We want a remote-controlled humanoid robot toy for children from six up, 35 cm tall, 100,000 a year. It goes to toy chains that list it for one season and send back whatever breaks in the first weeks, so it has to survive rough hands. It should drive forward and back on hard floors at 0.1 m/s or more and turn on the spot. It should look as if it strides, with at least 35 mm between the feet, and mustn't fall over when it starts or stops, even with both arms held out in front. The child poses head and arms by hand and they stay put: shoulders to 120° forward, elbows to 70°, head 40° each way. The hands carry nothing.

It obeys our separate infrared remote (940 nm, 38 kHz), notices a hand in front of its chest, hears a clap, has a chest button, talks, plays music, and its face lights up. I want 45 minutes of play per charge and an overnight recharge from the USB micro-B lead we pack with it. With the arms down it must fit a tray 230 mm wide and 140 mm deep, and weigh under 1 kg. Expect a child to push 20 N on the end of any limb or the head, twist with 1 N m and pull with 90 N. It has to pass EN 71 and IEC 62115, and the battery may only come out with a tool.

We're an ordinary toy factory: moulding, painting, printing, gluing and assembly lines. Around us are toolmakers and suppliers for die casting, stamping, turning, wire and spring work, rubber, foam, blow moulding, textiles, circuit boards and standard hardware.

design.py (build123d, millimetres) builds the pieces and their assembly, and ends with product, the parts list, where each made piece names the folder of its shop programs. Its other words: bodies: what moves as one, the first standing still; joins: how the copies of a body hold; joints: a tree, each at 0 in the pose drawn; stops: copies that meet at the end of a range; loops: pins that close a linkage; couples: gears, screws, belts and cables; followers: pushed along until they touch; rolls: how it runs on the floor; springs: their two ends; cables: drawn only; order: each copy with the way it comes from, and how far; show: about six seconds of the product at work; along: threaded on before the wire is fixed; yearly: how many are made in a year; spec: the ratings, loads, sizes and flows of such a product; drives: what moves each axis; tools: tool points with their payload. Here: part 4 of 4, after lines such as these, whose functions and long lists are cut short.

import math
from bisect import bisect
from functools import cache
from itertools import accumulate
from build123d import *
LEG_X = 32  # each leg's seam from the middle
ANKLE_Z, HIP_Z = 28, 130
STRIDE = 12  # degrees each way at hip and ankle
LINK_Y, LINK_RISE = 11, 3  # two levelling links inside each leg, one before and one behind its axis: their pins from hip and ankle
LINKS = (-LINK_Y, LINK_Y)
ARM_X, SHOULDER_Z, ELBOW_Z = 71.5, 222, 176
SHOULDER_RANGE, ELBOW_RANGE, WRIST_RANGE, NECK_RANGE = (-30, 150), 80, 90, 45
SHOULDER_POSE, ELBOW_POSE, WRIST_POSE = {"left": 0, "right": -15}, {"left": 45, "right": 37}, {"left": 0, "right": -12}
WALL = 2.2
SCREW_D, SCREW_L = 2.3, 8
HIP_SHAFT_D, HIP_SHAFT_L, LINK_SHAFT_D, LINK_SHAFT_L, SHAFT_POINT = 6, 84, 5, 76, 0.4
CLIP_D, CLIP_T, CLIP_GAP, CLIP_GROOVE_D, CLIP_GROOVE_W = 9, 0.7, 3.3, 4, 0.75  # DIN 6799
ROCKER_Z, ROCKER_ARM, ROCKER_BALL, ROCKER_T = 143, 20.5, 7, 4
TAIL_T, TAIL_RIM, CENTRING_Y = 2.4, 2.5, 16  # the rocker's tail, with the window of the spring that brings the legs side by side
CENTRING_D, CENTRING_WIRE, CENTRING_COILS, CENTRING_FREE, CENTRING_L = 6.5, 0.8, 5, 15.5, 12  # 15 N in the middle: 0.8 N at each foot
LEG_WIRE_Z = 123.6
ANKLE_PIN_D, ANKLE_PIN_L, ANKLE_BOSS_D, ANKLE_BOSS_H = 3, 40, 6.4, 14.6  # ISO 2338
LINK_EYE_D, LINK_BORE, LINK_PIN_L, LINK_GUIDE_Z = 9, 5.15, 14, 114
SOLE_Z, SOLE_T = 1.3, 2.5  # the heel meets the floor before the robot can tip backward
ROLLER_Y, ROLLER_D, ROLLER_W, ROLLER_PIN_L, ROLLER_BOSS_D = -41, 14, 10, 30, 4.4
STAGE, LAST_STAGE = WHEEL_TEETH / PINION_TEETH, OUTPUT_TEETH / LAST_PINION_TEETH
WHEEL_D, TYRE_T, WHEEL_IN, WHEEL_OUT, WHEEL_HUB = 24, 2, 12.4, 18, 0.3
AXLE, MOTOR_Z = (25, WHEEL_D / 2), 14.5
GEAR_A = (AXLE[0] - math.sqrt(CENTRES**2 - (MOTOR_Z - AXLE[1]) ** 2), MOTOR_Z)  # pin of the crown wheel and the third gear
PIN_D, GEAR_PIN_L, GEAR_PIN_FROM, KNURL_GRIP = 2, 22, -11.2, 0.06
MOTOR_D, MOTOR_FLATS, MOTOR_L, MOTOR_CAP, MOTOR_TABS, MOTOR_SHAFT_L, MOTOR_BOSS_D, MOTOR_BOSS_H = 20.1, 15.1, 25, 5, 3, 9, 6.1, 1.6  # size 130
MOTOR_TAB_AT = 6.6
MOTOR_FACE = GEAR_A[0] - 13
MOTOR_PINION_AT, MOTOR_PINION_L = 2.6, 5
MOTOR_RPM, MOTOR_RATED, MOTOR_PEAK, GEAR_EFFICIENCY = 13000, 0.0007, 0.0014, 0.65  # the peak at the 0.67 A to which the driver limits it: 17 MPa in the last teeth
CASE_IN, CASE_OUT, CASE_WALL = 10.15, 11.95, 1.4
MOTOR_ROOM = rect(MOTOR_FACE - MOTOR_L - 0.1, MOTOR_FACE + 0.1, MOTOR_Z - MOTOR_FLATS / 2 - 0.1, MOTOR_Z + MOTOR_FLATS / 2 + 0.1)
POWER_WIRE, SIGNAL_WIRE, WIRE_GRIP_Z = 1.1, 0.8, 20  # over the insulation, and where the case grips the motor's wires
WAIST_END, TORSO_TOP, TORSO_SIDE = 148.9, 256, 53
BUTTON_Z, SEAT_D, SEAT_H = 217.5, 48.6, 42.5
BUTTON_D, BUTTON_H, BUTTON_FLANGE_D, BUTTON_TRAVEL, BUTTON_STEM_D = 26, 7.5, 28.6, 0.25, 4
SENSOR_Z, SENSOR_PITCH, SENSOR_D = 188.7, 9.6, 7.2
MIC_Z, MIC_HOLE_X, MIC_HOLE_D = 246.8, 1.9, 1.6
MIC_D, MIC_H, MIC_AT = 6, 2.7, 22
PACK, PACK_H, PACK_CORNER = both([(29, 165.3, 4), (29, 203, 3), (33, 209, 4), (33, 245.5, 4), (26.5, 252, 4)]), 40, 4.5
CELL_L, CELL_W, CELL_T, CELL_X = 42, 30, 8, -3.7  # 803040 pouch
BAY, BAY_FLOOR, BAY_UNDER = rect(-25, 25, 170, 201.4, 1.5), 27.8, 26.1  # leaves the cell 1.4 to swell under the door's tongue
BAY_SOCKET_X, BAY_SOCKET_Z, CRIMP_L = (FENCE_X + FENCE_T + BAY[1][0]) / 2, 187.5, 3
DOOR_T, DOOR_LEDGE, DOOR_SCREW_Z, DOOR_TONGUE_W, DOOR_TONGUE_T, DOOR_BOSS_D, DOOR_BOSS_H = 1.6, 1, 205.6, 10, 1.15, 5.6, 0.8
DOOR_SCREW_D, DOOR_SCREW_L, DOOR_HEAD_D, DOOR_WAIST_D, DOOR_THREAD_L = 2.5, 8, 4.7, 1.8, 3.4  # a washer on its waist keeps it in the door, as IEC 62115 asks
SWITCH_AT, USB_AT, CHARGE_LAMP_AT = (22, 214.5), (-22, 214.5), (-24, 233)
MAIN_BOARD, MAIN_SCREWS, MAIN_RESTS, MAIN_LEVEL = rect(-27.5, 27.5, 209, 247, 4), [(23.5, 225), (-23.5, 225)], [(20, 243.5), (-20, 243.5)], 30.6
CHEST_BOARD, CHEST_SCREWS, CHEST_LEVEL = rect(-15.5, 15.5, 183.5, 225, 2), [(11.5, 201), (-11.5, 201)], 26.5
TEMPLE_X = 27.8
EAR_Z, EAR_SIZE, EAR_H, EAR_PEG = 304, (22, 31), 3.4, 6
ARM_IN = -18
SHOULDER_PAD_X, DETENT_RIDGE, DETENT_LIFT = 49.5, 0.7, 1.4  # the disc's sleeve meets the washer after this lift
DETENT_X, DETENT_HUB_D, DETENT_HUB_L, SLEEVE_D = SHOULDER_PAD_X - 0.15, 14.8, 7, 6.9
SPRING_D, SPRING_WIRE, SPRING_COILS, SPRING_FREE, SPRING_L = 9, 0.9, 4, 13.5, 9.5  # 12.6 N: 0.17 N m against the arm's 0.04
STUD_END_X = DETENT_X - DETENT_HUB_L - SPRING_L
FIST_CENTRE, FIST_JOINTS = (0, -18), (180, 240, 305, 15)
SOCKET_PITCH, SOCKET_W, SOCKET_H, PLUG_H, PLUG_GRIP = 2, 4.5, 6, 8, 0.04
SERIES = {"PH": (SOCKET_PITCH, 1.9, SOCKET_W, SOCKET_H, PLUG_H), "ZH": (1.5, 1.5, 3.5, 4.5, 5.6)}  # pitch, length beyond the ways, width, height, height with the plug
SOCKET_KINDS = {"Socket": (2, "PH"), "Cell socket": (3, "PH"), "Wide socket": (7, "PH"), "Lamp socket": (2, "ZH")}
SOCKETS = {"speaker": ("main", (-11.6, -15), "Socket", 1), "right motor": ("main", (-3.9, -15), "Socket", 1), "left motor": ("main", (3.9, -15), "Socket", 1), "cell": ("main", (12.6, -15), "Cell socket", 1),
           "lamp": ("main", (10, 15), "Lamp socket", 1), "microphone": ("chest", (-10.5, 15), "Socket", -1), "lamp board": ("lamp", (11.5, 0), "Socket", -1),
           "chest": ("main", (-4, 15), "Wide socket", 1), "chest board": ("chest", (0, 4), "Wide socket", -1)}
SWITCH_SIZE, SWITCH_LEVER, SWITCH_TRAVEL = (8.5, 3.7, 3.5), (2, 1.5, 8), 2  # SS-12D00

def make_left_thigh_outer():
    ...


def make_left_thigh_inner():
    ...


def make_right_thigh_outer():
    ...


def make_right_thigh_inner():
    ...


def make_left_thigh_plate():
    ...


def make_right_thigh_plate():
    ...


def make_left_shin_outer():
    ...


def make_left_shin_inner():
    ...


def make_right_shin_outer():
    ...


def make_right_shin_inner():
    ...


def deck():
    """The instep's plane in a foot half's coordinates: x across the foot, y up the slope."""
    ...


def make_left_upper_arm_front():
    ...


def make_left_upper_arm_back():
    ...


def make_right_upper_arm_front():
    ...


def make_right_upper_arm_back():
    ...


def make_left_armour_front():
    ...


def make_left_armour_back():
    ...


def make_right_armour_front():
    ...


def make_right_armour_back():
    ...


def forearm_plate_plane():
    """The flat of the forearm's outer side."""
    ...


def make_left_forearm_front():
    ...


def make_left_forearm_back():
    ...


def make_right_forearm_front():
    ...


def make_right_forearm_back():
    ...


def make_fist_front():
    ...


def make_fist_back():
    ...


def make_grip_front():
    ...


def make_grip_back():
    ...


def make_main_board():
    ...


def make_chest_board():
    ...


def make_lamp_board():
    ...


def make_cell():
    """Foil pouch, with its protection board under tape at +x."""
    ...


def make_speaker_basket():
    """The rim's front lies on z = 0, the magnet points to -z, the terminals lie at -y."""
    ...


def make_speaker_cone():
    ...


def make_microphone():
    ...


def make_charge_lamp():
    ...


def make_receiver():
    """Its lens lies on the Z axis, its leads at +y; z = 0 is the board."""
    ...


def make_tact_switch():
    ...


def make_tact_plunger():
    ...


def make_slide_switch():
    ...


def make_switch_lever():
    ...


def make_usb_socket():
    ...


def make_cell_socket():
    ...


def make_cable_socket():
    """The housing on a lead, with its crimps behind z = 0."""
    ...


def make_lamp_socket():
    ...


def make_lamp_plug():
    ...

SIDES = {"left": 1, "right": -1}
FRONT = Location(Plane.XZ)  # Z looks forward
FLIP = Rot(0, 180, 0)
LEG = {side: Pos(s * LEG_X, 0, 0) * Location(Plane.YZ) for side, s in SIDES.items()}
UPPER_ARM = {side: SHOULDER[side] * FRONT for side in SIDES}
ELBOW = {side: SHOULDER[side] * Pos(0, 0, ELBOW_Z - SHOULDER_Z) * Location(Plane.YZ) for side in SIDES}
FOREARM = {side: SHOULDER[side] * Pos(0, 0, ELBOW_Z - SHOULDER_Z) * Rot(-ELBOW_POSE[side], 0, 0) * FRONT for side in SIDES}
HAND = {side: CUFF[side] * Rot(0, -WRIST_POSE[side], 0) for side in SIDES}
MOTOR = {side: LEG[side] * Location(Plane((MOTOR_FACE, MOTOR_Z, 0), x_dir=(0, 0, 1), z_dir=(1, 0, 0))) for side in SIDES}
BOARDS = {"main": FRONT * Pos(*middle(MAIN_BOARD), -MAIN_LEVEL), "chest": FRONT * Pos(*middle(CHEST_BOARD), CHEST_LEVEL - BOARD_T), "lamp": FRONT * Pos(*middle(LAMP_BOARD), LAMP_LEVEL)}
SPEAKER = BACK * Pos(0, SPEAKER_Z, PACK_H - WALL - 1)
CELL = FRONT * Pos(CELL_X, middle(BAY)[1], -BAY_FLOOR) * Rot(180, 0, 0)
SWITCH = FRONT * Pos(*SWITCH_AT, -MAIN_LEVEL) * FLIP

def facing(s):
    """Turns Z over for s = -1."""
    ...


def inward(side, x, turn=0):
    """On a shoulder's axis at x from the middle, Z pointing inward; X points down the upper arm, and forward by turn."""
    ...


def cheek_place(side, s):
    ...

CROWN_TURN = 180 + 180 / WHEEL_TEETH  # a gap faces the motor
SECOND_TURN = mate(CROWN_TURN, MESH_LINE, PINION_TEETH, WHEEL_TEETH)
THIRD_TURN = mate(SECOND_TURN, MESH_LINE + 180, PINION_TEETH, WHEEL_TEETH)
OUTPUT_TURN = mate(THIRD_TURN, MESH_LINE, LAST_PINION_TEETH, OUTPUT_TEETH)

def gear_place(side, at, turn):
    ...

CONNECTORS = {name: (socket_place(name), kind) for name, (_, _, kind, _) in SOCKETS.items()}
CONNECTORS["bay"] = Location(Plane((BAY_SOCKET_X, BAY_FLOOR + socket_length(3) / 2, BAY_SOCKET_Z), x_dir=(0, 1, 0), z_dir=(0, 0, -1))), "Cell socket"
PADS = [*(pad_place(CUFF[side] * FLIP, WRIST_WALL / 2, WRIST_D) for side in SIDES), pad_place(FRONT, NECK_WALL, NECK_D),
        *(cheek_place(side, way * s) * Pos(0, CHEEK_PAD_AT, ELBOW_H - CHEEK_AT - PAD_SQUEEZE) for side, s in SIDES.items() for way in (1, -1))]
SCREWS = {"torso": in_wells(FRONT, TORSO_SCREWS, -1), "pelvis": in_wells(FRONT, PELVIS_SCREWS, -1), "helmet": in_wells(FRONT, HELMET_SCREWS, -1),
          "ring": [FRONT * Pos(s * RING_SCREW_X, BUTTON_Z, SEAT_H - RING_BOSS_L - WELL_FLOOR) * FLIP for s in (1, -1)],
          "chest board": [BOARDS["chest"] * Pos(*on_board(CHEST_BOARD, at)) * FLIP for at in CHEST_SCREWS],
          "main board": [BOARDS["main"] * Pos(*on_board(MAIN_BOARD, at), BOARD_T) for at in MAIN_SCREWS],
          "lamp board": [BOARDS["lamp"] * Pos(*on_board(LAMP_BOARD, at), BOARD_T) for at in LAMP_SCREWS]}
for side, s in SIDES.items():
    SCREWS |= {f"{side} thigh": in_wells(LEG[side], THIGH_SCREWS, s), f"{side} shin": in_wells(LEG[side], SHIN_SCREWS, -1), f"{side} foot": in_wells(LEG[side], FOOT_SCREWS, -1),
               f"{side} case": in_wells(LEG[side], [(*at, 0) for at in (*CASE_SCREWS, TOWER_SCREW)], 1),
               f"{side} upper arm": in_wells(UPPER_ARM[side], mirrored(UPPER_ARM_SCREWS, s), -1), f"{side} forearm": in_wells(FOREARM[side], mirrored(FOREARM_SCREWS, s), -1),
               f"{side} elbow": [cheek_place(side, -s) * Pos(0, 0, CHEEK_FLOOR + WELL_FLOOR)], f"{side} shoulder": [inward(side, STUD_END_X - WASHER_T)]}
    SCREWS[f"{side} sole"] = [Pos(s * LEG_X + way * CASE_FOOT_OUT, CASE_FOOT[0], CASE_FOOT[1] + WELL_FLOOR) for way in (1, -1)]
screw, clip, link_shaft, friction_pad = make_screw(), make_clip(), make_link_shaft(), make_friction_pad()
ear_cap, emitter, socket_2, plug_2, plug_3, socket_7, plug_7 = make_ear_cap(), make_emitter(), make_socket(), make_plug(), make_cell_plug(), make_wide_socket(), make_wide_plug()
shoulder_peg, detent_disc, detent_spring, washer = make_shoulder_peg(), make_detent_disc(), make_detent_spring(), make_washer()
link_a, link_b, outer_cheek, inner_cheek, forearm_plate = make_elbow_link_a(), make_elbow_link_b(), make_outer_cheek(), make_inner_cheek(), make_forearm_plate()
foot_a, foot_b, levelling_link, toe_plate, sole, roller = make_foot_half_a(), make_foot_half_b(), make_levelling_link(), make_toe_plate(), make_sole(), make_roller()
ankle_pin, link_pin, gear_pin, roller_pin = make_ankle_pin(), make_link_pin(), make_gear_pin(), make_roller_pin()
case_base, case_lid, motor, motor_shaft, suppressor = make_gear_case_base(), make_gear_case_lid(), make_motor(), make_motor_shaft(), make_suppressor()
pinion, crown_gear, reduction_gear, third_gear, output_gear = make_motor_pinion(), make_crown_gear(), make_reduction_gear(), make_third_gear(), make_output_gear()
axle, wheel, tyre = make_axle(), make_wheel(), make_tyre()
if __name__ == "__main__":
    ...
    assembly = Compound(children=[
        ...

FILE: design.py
        *[Location(Plane((s * TEMPLE_X, 0, EAR_Z), x_dir=(0, s, 0), z_dir=(s, 0, 0))) * ear_cap for s in SIDES.values()],  # Ear cap
        UPPER_ARM["left"] * make_left_upper_arm_front(),  # Left upper arm front-1
        UPPER_ARM["left"] * make_left_upper_arm_back(),  # Left upper arm back-1
        UPPER_ARM["right"] * make_right_upper_arm_front(),  # Right upper arm front-1
        UPPER_ARM["right"] * FLIP * make_right_upper_arm_back(),  # Right upper arm back-1
        UPPER_ARM["left"] * make_left_armour_front(),  # Left armour front-1
        UPPER_ARM["left"] * make_left_armour_back(),  # Left armour back-1
        UPPER_ARM["right"] * make_right_armour_front(),  # Right armour front-1
        UPPER_ARM["right"] * FLIP * make_right_armour_back(),  # Right armour back-1
        *[inward(side, ARM_X + ARM_IN + WALL + 2.3, 90) * shoulder_peg for side in SIDES],  # Shoulder peg
        *[inward(side, DETENT_X, -SHOULDER_RANGE[0]) * detent_disc for side in SIDES],  # Detent disc
        *[inward(side, STUD_END_X + SPRING_L) * detent_spring for side in SIDES],  # Detent spring
        *[inward(side, STUD_END_X) * washer for side in SIDES],  # Washer
        *[ELBOW[side] * link_a for side in SIDES],  # Elbow link A
        *[ELBOW[side] * link_b for side in SIDES],  # Elbow link B
        *[cheek_place(side, s) * outer_cheek for side, s in SIDES.items()],  # Outer cheek
        *[cheek_place(side, -s) * inner_cheek for side, s in SIDES.items()],  # Inner cheek
        FOREARM["left"] * make_left_forearm_front(),  # Left forearm front-1
        FOREARM["left"] * make_left_forearm_back(),  # Left forearm back-1
        FOREARM["right"] * make_right_forearm_front(),  # Right forearm front-1
        FOREARM["right"] * FLIP * make_right_forearm_back(),  # Right forearm back-1
        *[FOREARM[side] * facing(s) * Location(forearm_plate_plane()) * forearm_plate for side, s in SIDES.items()],  # Forearm plate
        *[place * friction_pad for place in PADS],  # Friction pad
        HAND["left"] * make_fist_front(),  # Fist front-1
        HAND["left"] * make_fist_back(),  # Fist back-1
        HAND["right"] * make_grip_front(),  # Grip front-1
        HAND["right"] * make_grip_back(),  # Grip back-1
        LEG["left"] * make_left_thigh_outer(),  # Left thigh outer-1
        LEG["left"] * make_left_thigh_inner(),  # Left thigh inner-1
        LEG["right"] * make_right_thigh_outer(),  # Right thigh outer-1
        LEG["right"] * make_right_thigh_inner(),  # Right thigh inner-1

        LEG["left"] * make_left_thigh_plate(),  # Left thigh plate-1
        LEG["right"] * make_right_thigh_plate(),  # Right thigh plate-1
        LEG["left"] * make_left_shin_outer(),  # Left shin outer-1
        LEG["left"] * make_left_shin_inner(),  # Left shin inner-1
        LEG["right"] * make_right_shin_outer(),  # Right shin outer-1
        LEG["right"] * make_right_shin_inner(),  # Right shin inner-1
        *[LEG[side] * foot_a for side in SIDES],  # Foot half A
        *[LEG[side] * foot_b for side in SIDES],  # Foot half B
        *[LEG[side] * Location(deck()) * toe_plate for side in SIDES],  # Toe plate
        *[Location(Plane((s * LEG_X, 0, SOLE_Z + SOLE_T), x_dir=(0, 1, 0), z_dir=(0, 0, -1))) * sole for s in SIDES.values()],  # Sole
        *[LEG[side] * Pos(y, ANKLE_Z + LINK_RISE) * levelling_link for side in SIDES for y in LINKS],  # Levelling link
        *[LEG[side] * Pos(y, ANKLE_Z + LINK_RISE, -LINK_PIN_L / 2) * link_pin for side in SIDES for y in LINKS],  # Link pin
        *[LEG[side] * Pos(0, ANKLE_Z, -ANKLE_PIN_L / 2) * ankle_pin for side in SIDES],  # Ankle pin
        *[LEG[side] * Pos(ROLLER_Y, ROLLER_D / 2) * roller for side in SIDES],  # Roller
        *[LEG[side] * Pos(ROLLER_Y, ROLLER_D / 2, -ROLLER_PIN_L / 2) * roller_pin for side in SIDES],  # Roller pin
        *[LEG[side] * case_base for side in SIDES],  # Gear case base
        *[LEG[side] * case_lid for side in SIDES],  # Gear case lid
        *[MOTOR[side] * motor for side in SIDES],  # Motor
        *[MOTOR[side] * motor_shaft for side in SIDES],  # Motor shaft
        *[MOTOR[side] * Pos(0, 0, -MOTOR_L - MOTOR_TABS + 0.3) * suppressor for side in SIDES],  # Suppressor
        *[MOTOR[side] * Pos(0, 0, MOTOR_PINION_AT) * pinion for side in SIDES],  # Motor pinion
        *[LEG[side] * Pos(*GEAR_A, GEAR_PIN_FROM) * gear_pin for side in SIDES],  # Gear pin
        *[gear_place(side, GEAR_A, CROWN_TURN) * crown_gear for side in SIDES],  # Crown gear
        *[gear_place(side, AXLE, SECOND_TURN) * reduction_gear for side in SIDES],  # Reduction gear
        *[gear_place(side, GEAR_A, THIRD_TURN) * third_gear for side in SIDES],  # Third gear
        *[gear_place(side, AXLE, OUTPUT_TURN) * output_gear for side in SIDES],  # Output gear
        *[LEG[side] * Pos(*AXLE) * axle for side in SIDES],  # Axle
        *[LEG[side] * Pos(*AXLE) * facing(way) * Pos(0, 0, WHEEL_IN) * wheel for side in SIDES for way in (1, -1)],  # Wheel
        *[LEG[side] * Pos(*AXLE) * facing(way) * Pos(0, 0, WHEEL_IN) * tyre for side in SIDES for way in (1, -1)],  # Tyre
        BOARDS["main"] * make_main_board(),  # Main board-1
        BOARDS["chest"] * make_chest_board(),  # Chest board-1
        BOARDS["lamp"] * make_lamp_board(),  # Lamp board-1
        CELL * make_cell(),  # Cell-1
        SPEAKER * make_speaker_basket(),  # Speaker basket-1
        SPEAKER * make_speaker_cone(),  # Speaker cone-1
        FRONT * Pos(0, MIC_Z, MIC_AT) * make_microphone(),  # Microphone-1
        *[FRONT * Pos(s * SENSOR_PITCH, SENSOR_Z, CHEST_LEVEL) * emitter for s in SIDES.values()],  # Infrared emitter
        FRONT * Pos(0, SENSOR_Z, CHEST_LEVEL) * make_receiver(),  # Infrared receiver-1
        FRONT * Pos(0, BUTTON_Z, CHEST_LEVEL) * make_tact_switch(),  # Tact switch-1
        FRONT * Pos(0, BUTTON_Z, CHEST_LEVEL) * make_tact_plunger(),  # Tact plunger-1
        SWITCH * make_slide_switch(),  # Slide switch-1
        SWITCH * make_switch_lever(),  # Switch lever-1
        FRONT * Pos(*USB_AT, -MAIN_LEVEL) * FLIP * make_usb_socket(),  # USB socket-1
        FRONT * Pos(*CHARGE_LAMP_AT, -MAIN_LEVEL) * FLIP * make_charge_lamp(),  # Charge lamp-1
        *[place * socket_2 for place, kind in CONNECTORS.values() if kind == "Socket"],  # Socket
        *[place * plug_2 for place, kind in CONNECTORS.values() if kind == "Socket"],  # Plug
        CONNECTORS["cell"][0] * make_cell_socket(),  # Cell socket-1
        CONNECTORS["bay"][0] * make_cable_socket(),  # Cable socket-1
        *[place * plug_3 for place, kind in CONNECTORS.values() if kind == "Cell socket"],  # Cell plug
        *[place * socket_7 for place, kind in CONNECTORS.values() if kind == "Wide socket"],  # Wide socket
        *[place * plug_7 for place, kind in CONNECTORS.values() if kind == "Wide socket"],  # Wide plug
        CONNECTORS["lamp"][0] * make_lamp_socket(),  # Lamp socket-1
        CONNECTORS["lamp"][0] * make_lamp_plug(),  # Lamp plug-1
        *[place * screw for places in SCREWS.values() for place in places],  # Screw
    ])


# ---------------------------------------------------------------- the product
WHITE, BLUE, SILVER, GREY, BLACK, NATURAL = "white plastic", "#7fa9c4 metallic paint", "#9a9a94 metallic paint", "#80837f metallic paint", "black plastic", "#ece8dc plastic"
HALVES = {"upper arm": ("front", "back"), "forearm": ("front", "back"), "thigh": ("outer", "inner"), "shin": ("outer", "inner")}
MADE = [("ABS", WHITE, ["Torso front", "Torso back", "Battery door", "Pelvis front", "Pelvis back", "Neck post", "Sole", "Foot half A", "Foot half B", *(f"{side.title()} {link} {half}" for side in SIDES for link in HALVES for half in HALVES[link])]),
        ("ABS", "#d3dcf7 plastic", ["Helmet front", "Helmet back"]),  # a translucent white grade, tinted by the lamp
        ("ABS", BLUE, ["Button", "Pelvis badge", "Ear cap", "Left armour front", "Left armour back", "Right armour front", "Right armour back", "Forearm plate", "Left thigh plate", "Right thigh plate", "Toe plate"]),
        ("ABS", SILVER, ["Chest ring", "Belly plate", "Collar"]),
        ("ABS", GREY, ["Fist front", "Fist back", "Grip front", "Grip back"]),
        ("ABS", "#747672 plastic", ["Elbow link A", "Elbow link B", "Outer cheek", "Inner cheek"]),
        ("ABS", BLACK, ["Optical baffle"]),
        ("PC", "#14b4ff plastic", ["Visor"]),
        ("acetal (POM)", NATURAL, ["Rocker", "Shoulder peg", "Detent disc", "Levelling link", "Roller", "Motor pinion", "Crown gear", "Reduction gear", "Third gear", "Output gear"]),
        ("acetal (POM)", BLACK, ["Gear case base", "Gear case lid", "Wheel"]),
        ("TPE", "black rubber", ["Tyre"]),
        ("rubber", "grey rubber", ["Friction pad"]),
        ("foam", "black foam", ["Cell cushion"]),
        ("cold-heading steel C10C", "nickel", ["Hip shaft", "Link shaft", "Axle"]),
        ("spring steel", "steel", ["Detent spring", "Centring spring"]),
        ("FR4", "green plastic", ["Main board", "Chest board", "Lamp board"])]
MOTOR_NAME, SPEAKER_NAME = "small brushed DC motor 130, 3.7 V, 13000 rpm, knurled shaft", "small loudspeaker 36 x 5.5, 8 ohm, 0.5 W"
TACT_NAME, SWITCH_NAME = "tactile switch 6 x 6 x 9.5, surface mount, 1.6 N", "slide switch SPDT, 8.5 x 3.7, 2 mm travel, lever 8"
BOUGHT = {"Motor": (MOTOR_NAME, "steel", "zinc steel", 16.6), "Motor shaft": (MOTOR_NAME, "steel", "steel", 0.27),
          "Suppressor": ("ceramic disc capacitor 100 nF 50 V", "ceramic", "#c98a3a plastic", 0.1),
          "Cell": ("lithium pouch cell 803040, 3.7 V, 1 Ah, with protection board and thermistor", "foil pouch, lithium polymer", "silver foil", 19),
          "Speaker basket": (SPEAKER_NAME, "zinc steel", "zinc steel", 8.7), "Speaker cone": (SPEAKER_NAME, "polyester film", "black", 0.26),
          "Microphone": ("small electret microphone capsule 6 x 2.7, 2 to 10 V", "aluminium", "black", 0.25),
          "Infrared emitter": ("infrared LED 5 mm, 940 nm, 1.3 V, 20 mA, 0.03 W", "epoxy", "clear", 0.3), "Infrared receiver": ("infrared receiver TSOP38238, 38 kHz, leads formed square", "epoxy", BLACK, 0.3),
          "Charge lamp": ("red LED 3 mm, 2 V, 2 mA, 0.004 W", "epoxy", "#c0281e plastic", 0.1),
          "Tact switch": (TACT_NAME, "pa6", BLACK, 0.25), "Tact plunger": (TACT_NAME, "pom", "grey plastic", 0.09),
          "Slide switch": (SWITCH_NAME, "zinc steel", "zinc steel", 0.24), "Switch lever": (SWITCH_NAME, "pom", BLACK, 0.04),
          "USB socket": ("USB micro-B socket, upright, 5 V 1 A", "steel", "nickel", 0.3),
          "Socket": ("JST PH board socket, 2 ways, 2 A", "pa6", NATURAL, 0.15), "Plug": ("JST PH plug, 2 ways, 2 A", "pa6", NATURAL, 0.12),
          "Cell socket": ("JST PH board socket, 3 ways, 2 A", "pa6", NATURAL, 0.2), "Cell plug": ("JST PH plug, 3 ways, 2 A", "pa6", NATURAL, 0.17),
          "Cable socket": ("wire-to-wire housing for a JST PH plug, 3 ways, 2 A, crimped", "pa6", NATURAL, 0.3),
          "Wide socket": ("JST PH board socket, 7 ways, 2 A", "pa6", NATURAL, 0.45), "Wide plug": ("JST PH plug, 7 ways, 2 A", "pa6", NATURAL, 0.4),
          "Lamp socket": ("JST ZH board socket, 2 ways, 1 A", "pa6", NATURAL, 0.07), "Lamp plug": ("JST ZH plug, 2 ways, 1 A", "pa6", NATURAL, 0.06),
          "Washer": ("large or penny washer ISO7093 M3, 9 x 0.8, zinc steel", "steel", "zinc steel", 0.35),
          "Door screw": (f"captive countersunk screw M{DOOR_SCREW_D} x {DOOR_SCREW_L}, waisted, cross recess", "steel", "zinc steel", 0.3),
          "Retaining washer": (f"nylon retaining washer for M{DOOR_SCREW_D} captive screws", "pa6", NATURAL, 0.01)}
STANDARD = {"Screw": f"TAPPING {SCREW_D}x{SCREW_L}", "Clip": f"DIN6799 {CLIP_GROOVE_D}", "Door nut": f"ISO4032 M{DOOR_SCREW_D}",
            "Ankle pin": f"ISO2338 {ANKLE_PIN_D}x{ANKLE_PIN_L}", "Link pin": f"ISO2338 {LINK_SHAFT_D}x{LINK_PIN_L}", "Gear pin": f"ISO2338 {PIN_D}x{GEAR_PIN_L}", "Roller pin": f"ISO2338 {PIN_D}x{ROLLER_PIN_L}"}
pieces = {name: {"folder": name.lower().replace(" ", "_"), "material": material, "finish": finish} for material, finish, names in MADE for name in names}
pieces |= {name: dict(zip(("bought", "material", "finish", "grams"), entry)) for name, entry in BOUGHT.items()} | {name: {"bought": size} for name, size in STANDARD.items()}
pieces["Speaker cone"]["flexible"] = pieces["Retaining washer"]["flexible"] = True
pieces["Torso back"]["set"] = True  # its two lugs are heat-staked over the door's nut
pieces["Door screw"]["threads"] = [{"male": True, "d": DOOR_SCREW_D, "pitch": 0.45, "from": [0, 0, DOOR_THREAD_L - DOOR_SCREW_L], "to": [0, 0, -DOOR_SCREW_L]}]

UP, DOWN, AHEAD, BEHIND, LEFT, RIGHT = [0, 0, 1], [0, 0, -1], [0, -1, 0], [0, 1, 0], [1, 0, 0], [-1, 0, 0]
OUTWARD, INWARD = {"left": LEFT, "right": RIGHT}, {"left": RIGHT, "right": LEFT}


def numbered(name, groups):
    """The copies of a piece that belong to each key."""
    first = dict(zip(groups, accumulate([1, *map(len, groups.values())])))
    return {key: [f"{name}-{first[key] + k}" for k in range(len(places))] for key, places in groups.items()}


screws = numbered("Screw", SCREWS)
socket_of = {key: f"{kind}-{n}" for kind in SOCKET_KINDS for n, key in enumerate([k for k in CONNECTORS if CONNECTORS[k][1] == kind], 1)}
plug_of = {key: copy.replace("Socket", "Plug").replace("socket", "plug") for key, copy in socket_of.items()}
socket_of["bay"] = "Cable socket-1"


def spot(place, *at):
    return [round(v, 3) for v in (place * Pos(*at)).position]


def way(place, *direction):
    return [round(b - a, 5) for a, b in zip(place.position, (place * Pos(*direction)).position)]


def put(copies, direction=None, travel=40):
    step = {"put": [copies] if isinstance(copies, str) else copies}
    return step | {"from": direction, "travel": travel} if direction else step


def group(name, first, *steps):
    return {"group": name, "steps": [put(first), *steps]}


def hinge(name, on, moves, at, axis, **more):
    return {"name": name, "type": "hinge", "on": on, "moves": moves, "at": at, "axis": axis, **more}


def ends(joint, first, second):
    return [{"joint": joint["name"], "at": at, "between": [first, second]} for at in joint["range"]]


bodies = {"trunk": ["Torso front-1"], "rocker": ["Rocker-1"], "button": ["Button-1", "Tact plunger-1"], "switch lever": ["Switch lever-1"],
          "head": ["Helmet front-1", "Helmet back-1", "Visor-1", "Neck post-1", "Ear cap-1", "Ear cap-2", "Lamp board-1", socket_of["lamp board"], plug_of["lamp board"], *screws["helmet"], *screws["lamp board"]]}
neck = hinge("neck", "trunk", "head", [0, 0, TORSO_TOP], UP, range=[-NECK_RANGE, NECK_RANGE], holds_by=["Friction pad-3", "Neck post-1"])
# The button is a piece apart from the plunger, and floats by BUTTON_SPARE before it meets it
joints = [neck, hinge("rocker", "trunk", "rocker", [0, 0, ROCKER_Z], UP),
          {"name": "button", "type": "slide", "on": "trunk", "moves": "button", "at": [0, -SEAT_H, BUTTON_Z], "axis": BEHIND, "range": [0, BUTTON_TRAVEL]},
          {"name": "power switch", "type": "slide", "on": "trunk", "moves": "switch lever", "at": spot(SWITCH, 0, 0, SWITCH_SIZE[2]), "axis": way(SWITCH, 1, 0, 0), "range": [0, SWITCH_TRAVEL], "holds_by": ["Switch lever-1", "Slide switch-1"]}]
stops = ends(neck, "Neck post-1", "Torso front-1")
joins = [["Belly plate-1", "Torso front-1", "glue"], ["Pelvis badge-1", "Pelvis front-1", "glue"], ["Visor-1", "Helmet front-1", "glue"], ["Microphone-1", "Torso front-1", "glue"],
         ["Speaker basket-1", "Torso back-1", "glue"], ["Torso back-1", "Door nut-1", "stake"], ["Cell cushion-1", "Battery door-1", "glue"],
         *([part, "Chest board-1", "solder"] for part in ("Infrared emitter-1", "Infrared emitter-2", "Infrared receiver-1", "Tact switch-1")),
         *([part, "Main board-1", "solder"] for part in ("Slide switch-1", "USB socket-1", "Charge lamp-1")),
         *([socket_of[key], f"{SOCKETS[key][0].title()} board-1", "solder"] for key in SOCKETS), *([plug_of[key], socket_of[key], "press"] for key in CONNECTORS)]
loops, couples, followers, drives, wheels, tools, limb_groups, leg_steps = [], [], [], [], [], [], [], []
springs = [{"copy": "Centring spring-1", "from": ["trunk", [-CENTRING_L / 2, CENTRING_Y, ROCKER_Z]], "to": ["rocker", [CENTRING_L / 2, CENTRING_Y, ROCKER_Z]], "window": True}]
GEARING = STAGE**3 * LAST_STAGE
shafts = ["Hip shaft-1", "Link shaft-1", "Link shaft-2"]

for n, (side, s) in enumerate(SIDES.items(), 1):
    Side, pair, out, inside = side.title(), (2 * n - 1, 2 * n), OUTWARD[side], INWARD[side]
    upper_arm, forearm, thigh, shin = ({half: f"{Side} {link} {half}-1" for half in HALVES[link]} for link in HALVES)
    hand = {half: f"{'Fist' if s > 0 else 'Grip'} {half}-1" for half in ("front", "back")}
    armour = {half: f"{Side} armour {half}-1" for half in ("front", "back")}
    shin_first, shin_second = [*shin.values()][::s]
    second, third = f"Reduction gear-{n}", f"Third gear-{n}"
    links = {f"{side} {name} link": (f"Levelling link-{k}", y) for name, k, y in zip(("front", "rear"), pair, LINKS)}
    link_pins, clips, cheek_pads = [f"Link pin-{k}" for k in pair], [f"Clip-{3 * n - k}" for k in (2, 1, 0)], [f"Friction pad-{k + 3}" for k in pair]
    rims, tyres = [f"Wheel-{k}" for k in pair], [f"Tyre-{k}" for k in pair]

    # The leg swings from the hip. The trunk's weight rests on the four links, which takes up their play and keeps it level with the feet.
    # Ankle, links and rocker have no stops of their own: the loops hold them to the hip's range.
    bodies |= {f"{side} leg": [*thigh.values(), *shin.values(), f"{Side} thigh plate-1", *screws[f"{side} thigh"], *screws[f"{side} shin"]], **{name: [copy] for name, (copy, _) in links.items()},
               f"{side} foot": [*(f"{name}-{n}" for name in ("Foot half A", "Foot half B", "Toe plate", "Sole", "Ankle pin", "Roller pin", "Gear case base", "Gear case lid", "Motor", "Suppressor", "Gear pin")),
                                *link_pins, *screws[f"{side} foot"], *screws[f"{side} case"], *screws[f"{side} sole"]],
               f"{side} roller": [f"Roller-{n}"], f"{side} wheels": [f"Axle-{n}", f"Output gear-{n}", *rims, *tyres], f"{side} third gear": [third], f"{side} second gear": [second],
               f"{side} crown gear": [f"Crown gear-{n}"], f"{side} rotor": [f"Motor shaft-{n}", f"Motor pinion-{n}"]}
    # The hip has no drive: the feet's motors, run in turn, swing it against the centring spring, which brings the legs side by side again while both run.
    hip = hinge(f"{side} hip", "trunk", f"{side} leg", [s * LEG_X, 0, HIP_Z], RIGHT, range=[-STRIDE, STRIDE], holds_by="load")
    joints += [hip, hinge(f"{side} ankle", f"{side} leg", f"{side} foot", [s * LEG_X, 0, ANKLE_Z], RIGHT),
               *(hinge(name, "trunk", name, [s * LEG_X, y, HIP_Z + LINK_RISE], RIGHT) for name, (_, y) in links.items()),
               *(hinge(f"{side} {name}", f"{side} foot", f"{side} {name}", [s * LEG_X, *at], LEFT) for name, at in
                 (("roller", (ROLLER_Y, ROLLER_D / 2)), ("wheels", AXLE), ("third gear", GEAR_A), ("second gear", AXLE), ("crown gear", GEAR_A))),
               hinge(f"{side} rotor", f"{side} foot", f"{side} rotor", [s * LEG_X, MOTOR_FACE, MOTOR_Z], AHEAD)]
    stops += ends(hip, thigh["inner"], "Link shaft-1")
    loops += [{"between": [name, f"{side} foot"], "at": [s * LEG_X, y, ANKLE_Z + LINK_RISE], "axis": LEFT} for name, (_, y) in links.items()]
    train = [("wheels", f"Output gear-{n}"), ("third gear", third), ("second gear", second), ("crown gear", f"Crown gear-{n}"), ("rotor", f"Motor pinion-{n}")]
    couples += [{"follows": f"{side} {fast}", "drive": f"{side} {slow}", "ratio": -LAST_STAGE if slow == "wheels" else -STAGE, "between": [pinion_copy, wheel_copy]} for (slow, wheel_copy), (fast, pinion_copy) in zip(train, train[1:])]
    drives += [{"joint": f"{side} wheels", "by": [f"Motor-{n}", f"Motor shaft-{n}"], "rated": round(MOTOR_RATED * GEARING * GEAR_EFFICIENCY, 3), "peak": round(MOTOR_PEAK * GEARING * GEAR_EFFICIENCY, 3), "speed": round(MOTOR_RPM * 6 / GEARING)}]
    wheels += [[f"{side} wheels", tyres[0]], [f"{side} roller", f"Roller-{n}"]]
    # Pinion, output gear and wheels sit on knurls, which bite deeper than the drawn interference; the tyres are stretched on
    joins += [[f"{Side} thigh plate-1", thigh["outer"], "glue"], [f"Motor pinion-{n}", f"Motor shaft-{n}", "press"], [f"Suppressor-{n}", f"Motor-{n}", "solder"],
              *([part, f"Axle-{n}", "press"] for part in (f"Output gear-{n}", *rims)), *([a, b, "press"] for a, b in zip(tyres, rims)), *([a, b, "snap"] for a, b in zip(clips, shafts))]
    limb_groups += [
        group(f"{side} axle", f"Axle-{n}", put(f"Output gear-{n}", RIGHT, 16)),
        group(f"{side} motor", [f"Motor-{n}", f"Motor shaft-{n}"], put(f"Motor pinion-{n}", BEHIND, 10), put(f"Suppressor-{n}", AHEAD, 10)),
        *(group(f"wheel {k}", f"Wheel-{k}", put(f"Tyre-{k}", direction, 10)) for k, direction in zip(pair, (LEFT, RIGHT))),
        group(f"{side} drive", f"Gear case base-{n}", put([f"Gear pin-{n}", *link_pins], LEFT, 25), put(f"@{side} axle", LEFT), put(third, LEFT, 25), put(second, LEFT, 30), put(f"@{side} motor", LEFT, 25),
              put(f"Crown gear-{n}", LEFT, 20), put([copy for copy, _ in links.values()], LEFT, 15), put(f"Gear case lid-{n}", LEFT, 25), put(screws[f"{side} case"], LEFT, 20),
              put(f"@wheel {pair[0]}", LEFT, 10), put(f"@wheel {pair[1]}", RIGHT, 10), put(f"Sole-{n}", DOWN, 15), put(screws[f"{side} sole"], UP, 20)),
        group(f"{side} boot", shin_first, put(f"@{side} drive", RIGHT, 45), put(shin_second, RIGHT), put(screws[f"{side} shin"], RIGHT, 30), put(f"Ankle pin-{n}", RIGHT, 45), put(f"Foot half A-{n}", LEFT, 45),
              put(f"Roller-{n}", DOWN, 20), put(f"Roller pin-{n}", RIGHT), put(f"Toe plate-{n}") | {"path": [[-3, 0, 0], [0, -25, 15]]}, put(f"Foot half B-{n}", RIGHT, 45), put(screws[f"{side} foot"], RIGHT, 35))]
    leg_steps += [put(thigh["inner"], out, 30), put(f"@{side} boot", out, 50), put(clips, UP, 6), put(thigh["outer"], out, 25), put(screws[f"{side} thigh"], out, 30), put(f"{Side} thigh plate-1", out, 12)]

    # The arm is set by hand: a detent at the shoulder, rubber pads at elbow and wrist.
    bodies |= {f"{side} upper arm": [*upper_arm.values(), *armour.values(), *(f"{name}-{n}" for name in ("Shoulder peg", "Detent spring", "Washer", "Elbow link A", "Elbow link B")), *screws[f"{side} upper arm"], *screws[f"{side} shoulder"]],
               f"{side} detent": [f"Detent disc-{n}"], f"{side} hand": [*hand.values()],
               f"{side} forearm": [*forearm.values(), *(f"{name}-{n}" for name in ("Outer cheek", "Inner cheek", "Forearm plate", "Friction pad")), *cheek_pads, *screws[f"{side} forearm"], *screws[f"{side} elbow"]]}
    shoulder = hinge(f"{side} shoulder", "trunk", f"{side} upper arm", [s * TORSO_SIDE, 0, SHOULDER_Z], RIGHT, range=[end - SHOULDER_POSE[side] for end in SHOULDER_RANGE], holds_by=[f"Detent disc-{n}", "Torso front-1"])
    inner_link, outer_link = (f"Elbow link {half}-{n}" for half in "BA"[::s])
    elbow = hinge(f"{side} elbow", f"{side} upper arm", f"{side} forearm", spot(ELBOW[side], 0, 0, 0), RIGHT, range=[-ELBOW_POSE[side], ELBOW_RANGE - ELBOW_POSE[side]], holds_by=[cheek_pads[0], outer_link])
    twist = hinge(f"{side} wrist", f"{side} forearm", f"{side} hand", spot(HAND[side], 0, 0, 0), way(HAND[side], 0, -1, 0), range=[end - WRIST_POSE[side] for end in (-WRIST_RANGE, WRIST_RANGE)], holds_by=[f"Friction pad-{n}", hand["back"]])
    joints += [shoulder, elbow, twist, {"name": f"{side} detent", "type": "slide", "on": f"{side} upper arm", "moves": f"{side} detent", "at": [s * SHOULDER_PAD_X, 0, SHOULDER_Z], "axis": inside, "range": [0, DETENT_RIDGE]}]
    stops += ends(shoulder, f"Detent disc-{n}", "Torso back-1") + ends(elbow, f"Inner cheek-{n}", inner_link) + ends(elbow, f"Outer cheek-{n}", outer_link) + ends(twist, hand["front"], forearm["back"])
    followers += [{"joint": f"{side} detent", "between": [f"Detent disc-{n}", "Torso front-1"], "toward": -1}]
    springs += [{"copy": f"Detent spring-{n}", "from": [f"{side} upper arm", [s * STUD_END_X, 0, SHOULDER_Z]], "to": [f"{side} detent", [s * (STUD_END_X + SPRING_L), 0, SHOULDER_Z]]}]
    tools += [{"on": hand["front"], "at": spot(HAND[side], *FIST_CENTRE, 0), "payload_kg": 0}]
    joins += [*([armour[half], upper_arm[half], "glue"] for half in armour), [*hand.values(), "glue"]]
    palm, ahead, behind = way(FOREARM[side], 0, 0, -1), way(UPPER_ARM[side], 0, 0, 1), way(UPPER_ARM[side], 0, 0, -1)
    limb_groups += [
        group(f"{side} outer cheek", f"Outer cheek-{n}", put(cheek_pads[0], inside, 10)), group(f"{side} inner cheek", f"Inner cheek-{n}", put(cheek_pads[1], out, 30)),
        group(f"{side} elbow", outer_link, put(inner_link, inside, 10), put(f"@{side} outer cheek", out, 10), put(f"@{side} inner cheek", inside, 30), put(screws[f"{side} elbow"], inside)),
        group(f"{side} hand", hand["front"], put(hand["back"], way(HAND[side], 0, 0, -1), 10)),
        group(f"{side} forearm back", forearm["back"], put(f"Friction pad-{n}", way(FOREARM[side], 0, 0, 1), 20)),
        group(f"{side} forearm", forearm["front"], put(f"@{side} elbow", palm), put(f"@{side} hand", palm), put(f"Forearm plate-{n}", palm, 20), put(f"@{side} forearm back", palm), put(screws[f"{side} forearm"], palm)),
        group(f"{side} shoulder", f"Shoulder peg-{n}", *(put(f"{name}-{n}", inside, 20) for name in ("Detent disc", "Detent spring", "Washer")), put(screws[f"{side} shoulder"], inside, 15)),
        group(f"{side} arm", upper_arm["front"], put(f"@{side} forearm", behind, 90), put(f"@{side} shoulder", behind, 25), put(upper_arm["back"], behind),
              put(armour["front"], ahead, 30), put(armour["back"], behind, 30), put(screws[f"{side} upper arm"], behind))]

# The rocker's balls lie in the thighs' notches: the legs swing against each other.
loops += [{"between": [f"{side} leg", "rocker"], "type": "slot", "at": [s * ROCKER_ARM, 0, ROCKER_Z], "axis": UP, "along": [-s * (ROCKER_Z - HIP_Z), 0, ROCKER_ARM]} for side, s in SIDES.items()]


def sockets_on(board_name, direction):
    return put([socket_of[key] for key in SOCKETS if SOCKETS[key][0] == board_name], direction, 12)


def plug_in(direction, *keys):
    return put([plug_of[key] for key in keys], direction, 12)


# The robot is built lying on its back, so that the main board is open until every lead is plugged in. The chest's lead is long enough for the front to be held aside.
order = [*limb_groups,
         group("lamp board", "Lamp board-1", sockets_on("lamp", BEHIND), plug_in(BEHIND, "lamp board")),
         group("neck", "Neck post-1", put("Collar-1", UP, 80), put("@lamp board", AHEAD, 25), put(screws["lamp board"], AHEAD, 15)),
         group("head", "Helmet front-1", put("Visor-1", BEHIND), put("@neck", BEHIND, 55), put(["Ear cap-1", "Ear cap-2"], BEHIND, 20), put("Helmet back-1", BEHIND), put(screws["helmet"], BEHIND, 55)),
         group("chest board", "Chest board-1", put(["Infrared emitter-1", "Infrared emitter-2", "Infrared receiver-1"], AHEAD, 10), put(["Tact switch-1", "Tact plunger-1"], AHEAD, 10), put("Optical baffle-1", AHEAD, 15), sockets_on("chest", BEHIND)),
         group("main board", "Main board-1", put(["Slide switch-1", "Switch lever-1"], BEHIND, 10), put(["USB socket-1", "Charge lamp-1"], BEHIND, 10), sockets_on("main", AHEAD)),
         group("door", "Battery door-1", put("Cell cushion-1", AHEAD, 10)),
         group("connector", socket_of["bay"], plug_in(DOWN, "bay")),
         group("back", "Torso back-1", put("Door nut-1", AHEAD, 55), put(["Speaker basket-1", "Speaker cone-1"], AHEAD, 55), put("@main board", AHEAD, 60), put(screws["main board"], AHEAD, 55), plug_in(AHEAD, "speaker", "cell")),
         group("front", "Torso front-1", put("Belly plate-1", AHEAD, 30), put("Button-1", AHEAD, 15), put("Chest ring-1", AHEAD, 15), put(screws["ring"], BEHIND, 45), put(["Microphone-1", "Friction pad-3"], BEHIND, 30),
               put("@chest board", BEHIND, 45), put(screws["chest board"], BEHIND), plug_in(BEHIND, "microphone", "chest board")),
         group("rocker", "Rocker-1", put("Centring spring-1", UP, 10)),
         put("Pelvis back-1"), put("@rocker", AHEAD, 45), put(shafts, LEFT, 80), *leg_steps,
         put("@back", AHEAD, 70), plug_in(AHEAD, "left motor", "right motor"), put("@head", AHEAD, 60), plug_in(AHEAD, "lamp"), put("@left arm", AHEAD, 60), put("@right arm", AHEAD, 60),
         plug_in(AHEAD, "chest"), put("@front", AHEAD, 110), put(screws["torso"], BEHIND, 55), put("Pelvis front-1", AHEAD, 60), put("Pelvis badge-1", AHEAD, 15), put(screws["pelvis"], BEHIND, 45),
         put("Cell-1", BEHIND, 15), put("@connector", BEHIND, 15), put("Retaining washer-1", BEHIND, 8),
         put("@door", BEHIND, 10) | {"turn": {"at": [0, PACK_H - DOOR_T, BAY[0][1]], "axis": RIGHT, "angle": 25}, "from": [0, 1, 1]},
         put("Door screw-1", BEHIND, 12)]  # its thread passes through the washer, which then stays on the waist


def lead(d, colours, start, end, *route):
    """Wires side by side that leave along start and arrive along end. A station is a body, a place, and the step from one wire to the next."""
    wires = []
    for k, colour in enumerate(colours):
        points = [Vector(at) + Vector(step) * (k - (len(colours) - 1) / 2) for _, at, step in route]
        ways = [Vector(start), *((b - a).normalized() + (c - b).normalized() for a, b, c in zip(points, points[1:], points[2:])), Vector(end)]
        wires.append({"d": d, "finish": f"{colour} plastic", "through": [[station[0], [round(v, 2) for v in point], [round(v, 3) for v in heading.normalized()]] for station, point, heading in zip(route, points, ways)]})
    return wires


def at_plug(key, body="trunk", step=None, high=None):
    """The station where a lead leaves its plug."""
    place, kind = CONNECTORS[key]
    pitch, *_, top = SERIES[SOCKET_KINDS[kind][1]]
    return body, spot(place, 0, 0, high or top), step or (pitch, 0, 0)


# Rails:
#   USB 5 V, 0.27 A: from the socket in the back to the charger, which has a timer, reads the cell's thermistor and lights the lamp above the socket.
#   While it is there, the transistor that feeds the robot is off.
#   Cell 3.7 V, 0.9 A running, 1.5 A with both wheels blocked: through its protection board, the connector in the bay and a resettable 1.5 A fuse to that
#   transistor, which the slide switch turns off too: this cuts the drives.
#   4 V, 0.15 A from a step-up converter that works down to 2 V: the lamp board, and a regulator of 3 V for controller, sound memory and chest board.
# Each foot's motor (0.35 A running) has one bridge of a DRV8833, which limits it to 0.67 A, and two 26 AWG wires through waist, hip, knee and ankle.
# There are no brakes or encoders.
# The lamp board (60 mA) has two wires through the neck, the speaker two from the amplifier, the cell three. Seven wires reach the chest board: 3 V, ground,
# two emitters, receiver, button and microphone.
PAIR, CELL_WIRES = ("black", "red"), ("black", "yellow", "red")
ABREAST, STACKED, APART = (1.3, 0, 0), (0, SOCKET_PITCH, 0), (2 * MOTOR_TAB_AT, 0, 0)
TERMINALS, GRIPPED = MOTOR_FACE - MOTOR_L - MOTOR_TABS + 0.6, MOTOR_ROOM[0][0] - CASE_WALL - POWER_WIRE / 2 + 0.08
cables = [
    *lead(POWER_WIRE, CELL_WIRES, LEFT, UP, ("trunk", (CELL_X + CELL_L / 2 - 0.6, BAY_FLOOR + 4.2, 173.8), (0, 1.4, 0)), at_plug("bay", step=STACKED)),
    *lead(POWER_WIRE, CELL_WIRES, UP, BEHIND, at_plug("bay", step=STACKED, high=-CRIMP_L), ("trunk", (BAY_SOCKET_X, 24.6, 197.3), (0, 0, 1.8)),
          ("trunk", (21.5, 15.5, 192), (0.5, 0, 1.2)), ("trunk", (19.5, 6, 193), (1.1, 0, 0.7)), ("trunk", (16, 4, 203), ABREAST), ("trunk", (13.5, 11, 211.5), ABREAST), at_plug("cell")),
    *lead(SIGNAL_WIRE, PAIR, RIGHT, BEHIND, ("trunk", (-1.5, 32.3, 217), (0, 0, -2)), ("trunk", (-7.5, 32.3, 213), (0.9, 0, -0.6)), ("trunk", (-8.5, 31.4, 208), ABREAST), ("trunk", (-9.5, 27, 205.4), ABREAST),
          ("trunk", (-10.5, 18, 204), ABREAST), ("trunk", (-11.2, 15, 210.5), ABREAST), at_plug("speaker")),
    *lead(SIGNAL_WIRE, PAIR, BEHIND, BEHIND, at_plug("lamp board", "head"), ("head", (11, 8, 310), ABREAST), ("head", (8.5, 7, 283), ABREAST), ("head", (0.8, 4.6, 268.5), ABREAST), ("head", (0, 1.5, 259), ABREAST),
          ("trunk", (1, 1.5, 249), ABREAST), ("trunk", (7, -1, 240), ABREAST), ("trunk", (11, 2, 228), ABREAST), ("trunk", (11, 9, 229), ABREAST), ("trunk", (10, 13, 240.5), ABREAST), at_plug("lamp")),
    *lead(SIGNAL_WIRE, ("red", "black", "white", "yellow", "green", "blue", "grey"), AHEAD, AHEAD, at_plug("chest"), ("trunk", (-4, 10, 238), ABREAST), ("trunk", (-3, 6, 215), ABREAST), ("trunk", (-2, 5, 178), ABREAST),
          ("trunk", (-1, -1, 169), ABREAST), ("trunk", (0, -7, 178), ABREAST), ("trunk", (0, -8, 201), ABREAST), at_plug("chest board")),
    *lead(SIGNAL_WIRE, PAIR, BEHIND, AHEAD, ("trunk", (0, 0.2 - MIC_AT, MIC_Z), (2.2, 0, 0)), ("trunk", (-2, -14, 243.5), ABREAST), ("trunk", (-8, -9, 229), ABREAST), at_plug("microphone"))]
for side, s in SIDES.items():
    x, foot, leg, fore_aft = s * LEG_X, f"{side} foot", f"{side} leg", (0, -1.3 * s, 0)
    cables += lead(POWER_WIRE, PAIR, UP, BEHIND, (foot, (x, TERMINALS, MOTOR_Z + 1), APART), (foot, (x, GRIPPED, WIRE_GRIP_Z - 1), APART), (foot, (x, GRIPPED - 0.1, WIRE_GRIP_Z + 3.6), APART), (foot, (x, -23.1, 27.5), APART),
                   (leg, (x, -20, 37), (11, 0, 0)), (leg, (x - s * 2, -19.5, 50), (4, 0, 0)), (leg, (x - s * 7, -16, 62), (0.9, -0.9 * s, 0)), (leg, (x - s * 5.2, -9, 77), fore_aft), (leg, (x - s * 5, -5.5, 92), fore_aft),
                   (leg, (x - s * 4.8, -5.4, 116), fore_aft), (leg, (x - s * 7.5, -3.5, 121.8), fore_aft), (leg, (s * 19.5, -0.3, LEG_WIRE_Z - 0.2), fore_aft), ("trunk", (s * 14.5, -0.3, LEG_WIRE_Z), fore_aft),
                   ("trunk", (s * 10, -5, LEG_WIRE_Z + 0.3), ABREAST), ("trunk", (s * 10.5, -13, 126), ABREAST), ("trunk", (s * 11, -16.5, 135), ABREAST), ("trunk", (s * 12.3, -15, 148), ABREAST),
                   ("trunk", (s * 15.4, -12, 157), ABREAST), ("trunk", (s * 13, 7, 182), ABREAST), ("trunk", (s * 6, 12, 205), ABREAST), at_plug(f"{side} motor"))

product = {"name": "Infrared humanoid toy robot, 35 cm", "yearly": 100000, "pieces": pieces, "bodies": bodies, "joins": joins, "joints": joints, "stops": stops, "loops": loops, "couples": couples,
           "followers": followers, "springs": springs, "drives": drives, "tools": tools, "cables": cables, "order": order,
           "rolls": {"along": AHEAD, "wheels": wheels},
           "show": [{"light": True, "move": {"button": BUTTON_TRAVEL}, "seconds": 0.5},
                    {"move": {"button": 0, "roll": 80, "left hip": STRIDE, "right shoulder": 75, "left shoulder": -30}, "seconds": 1},
                    {"move": {"roll": 160, "left hip": -STRIDE, "right shoulder": -15, "left shoulder": 60}, "seconds": 1},
                    {"move": {"roll": 240, "left hip": 0, "right shoulder": 165, "left shoulder": 90, "neck": -NECK_RANGE, "left elbow": 30, "right elbow": -30}, "seconds": 1.2},
                    {"move": {"roll": 120, "neck": NECK_RANGE, "left wrist": WRIST_RANGE, "right wrist": WRIST_RANGE, "left elbow": -40, "right elbow": 40}, "seconds": 1.2},
                    {"move": {"roll": 0, "neck": 0, "left wrist": 0, "right wrist": 0, "left elbow": 0, "right elbow": 0, "left shoulder": 0, "right shoulder": 0}, "seconds": 1.2}],
           "spec": {"grams": 800, "volts": 3.7, "size": [None, None, 350]}}
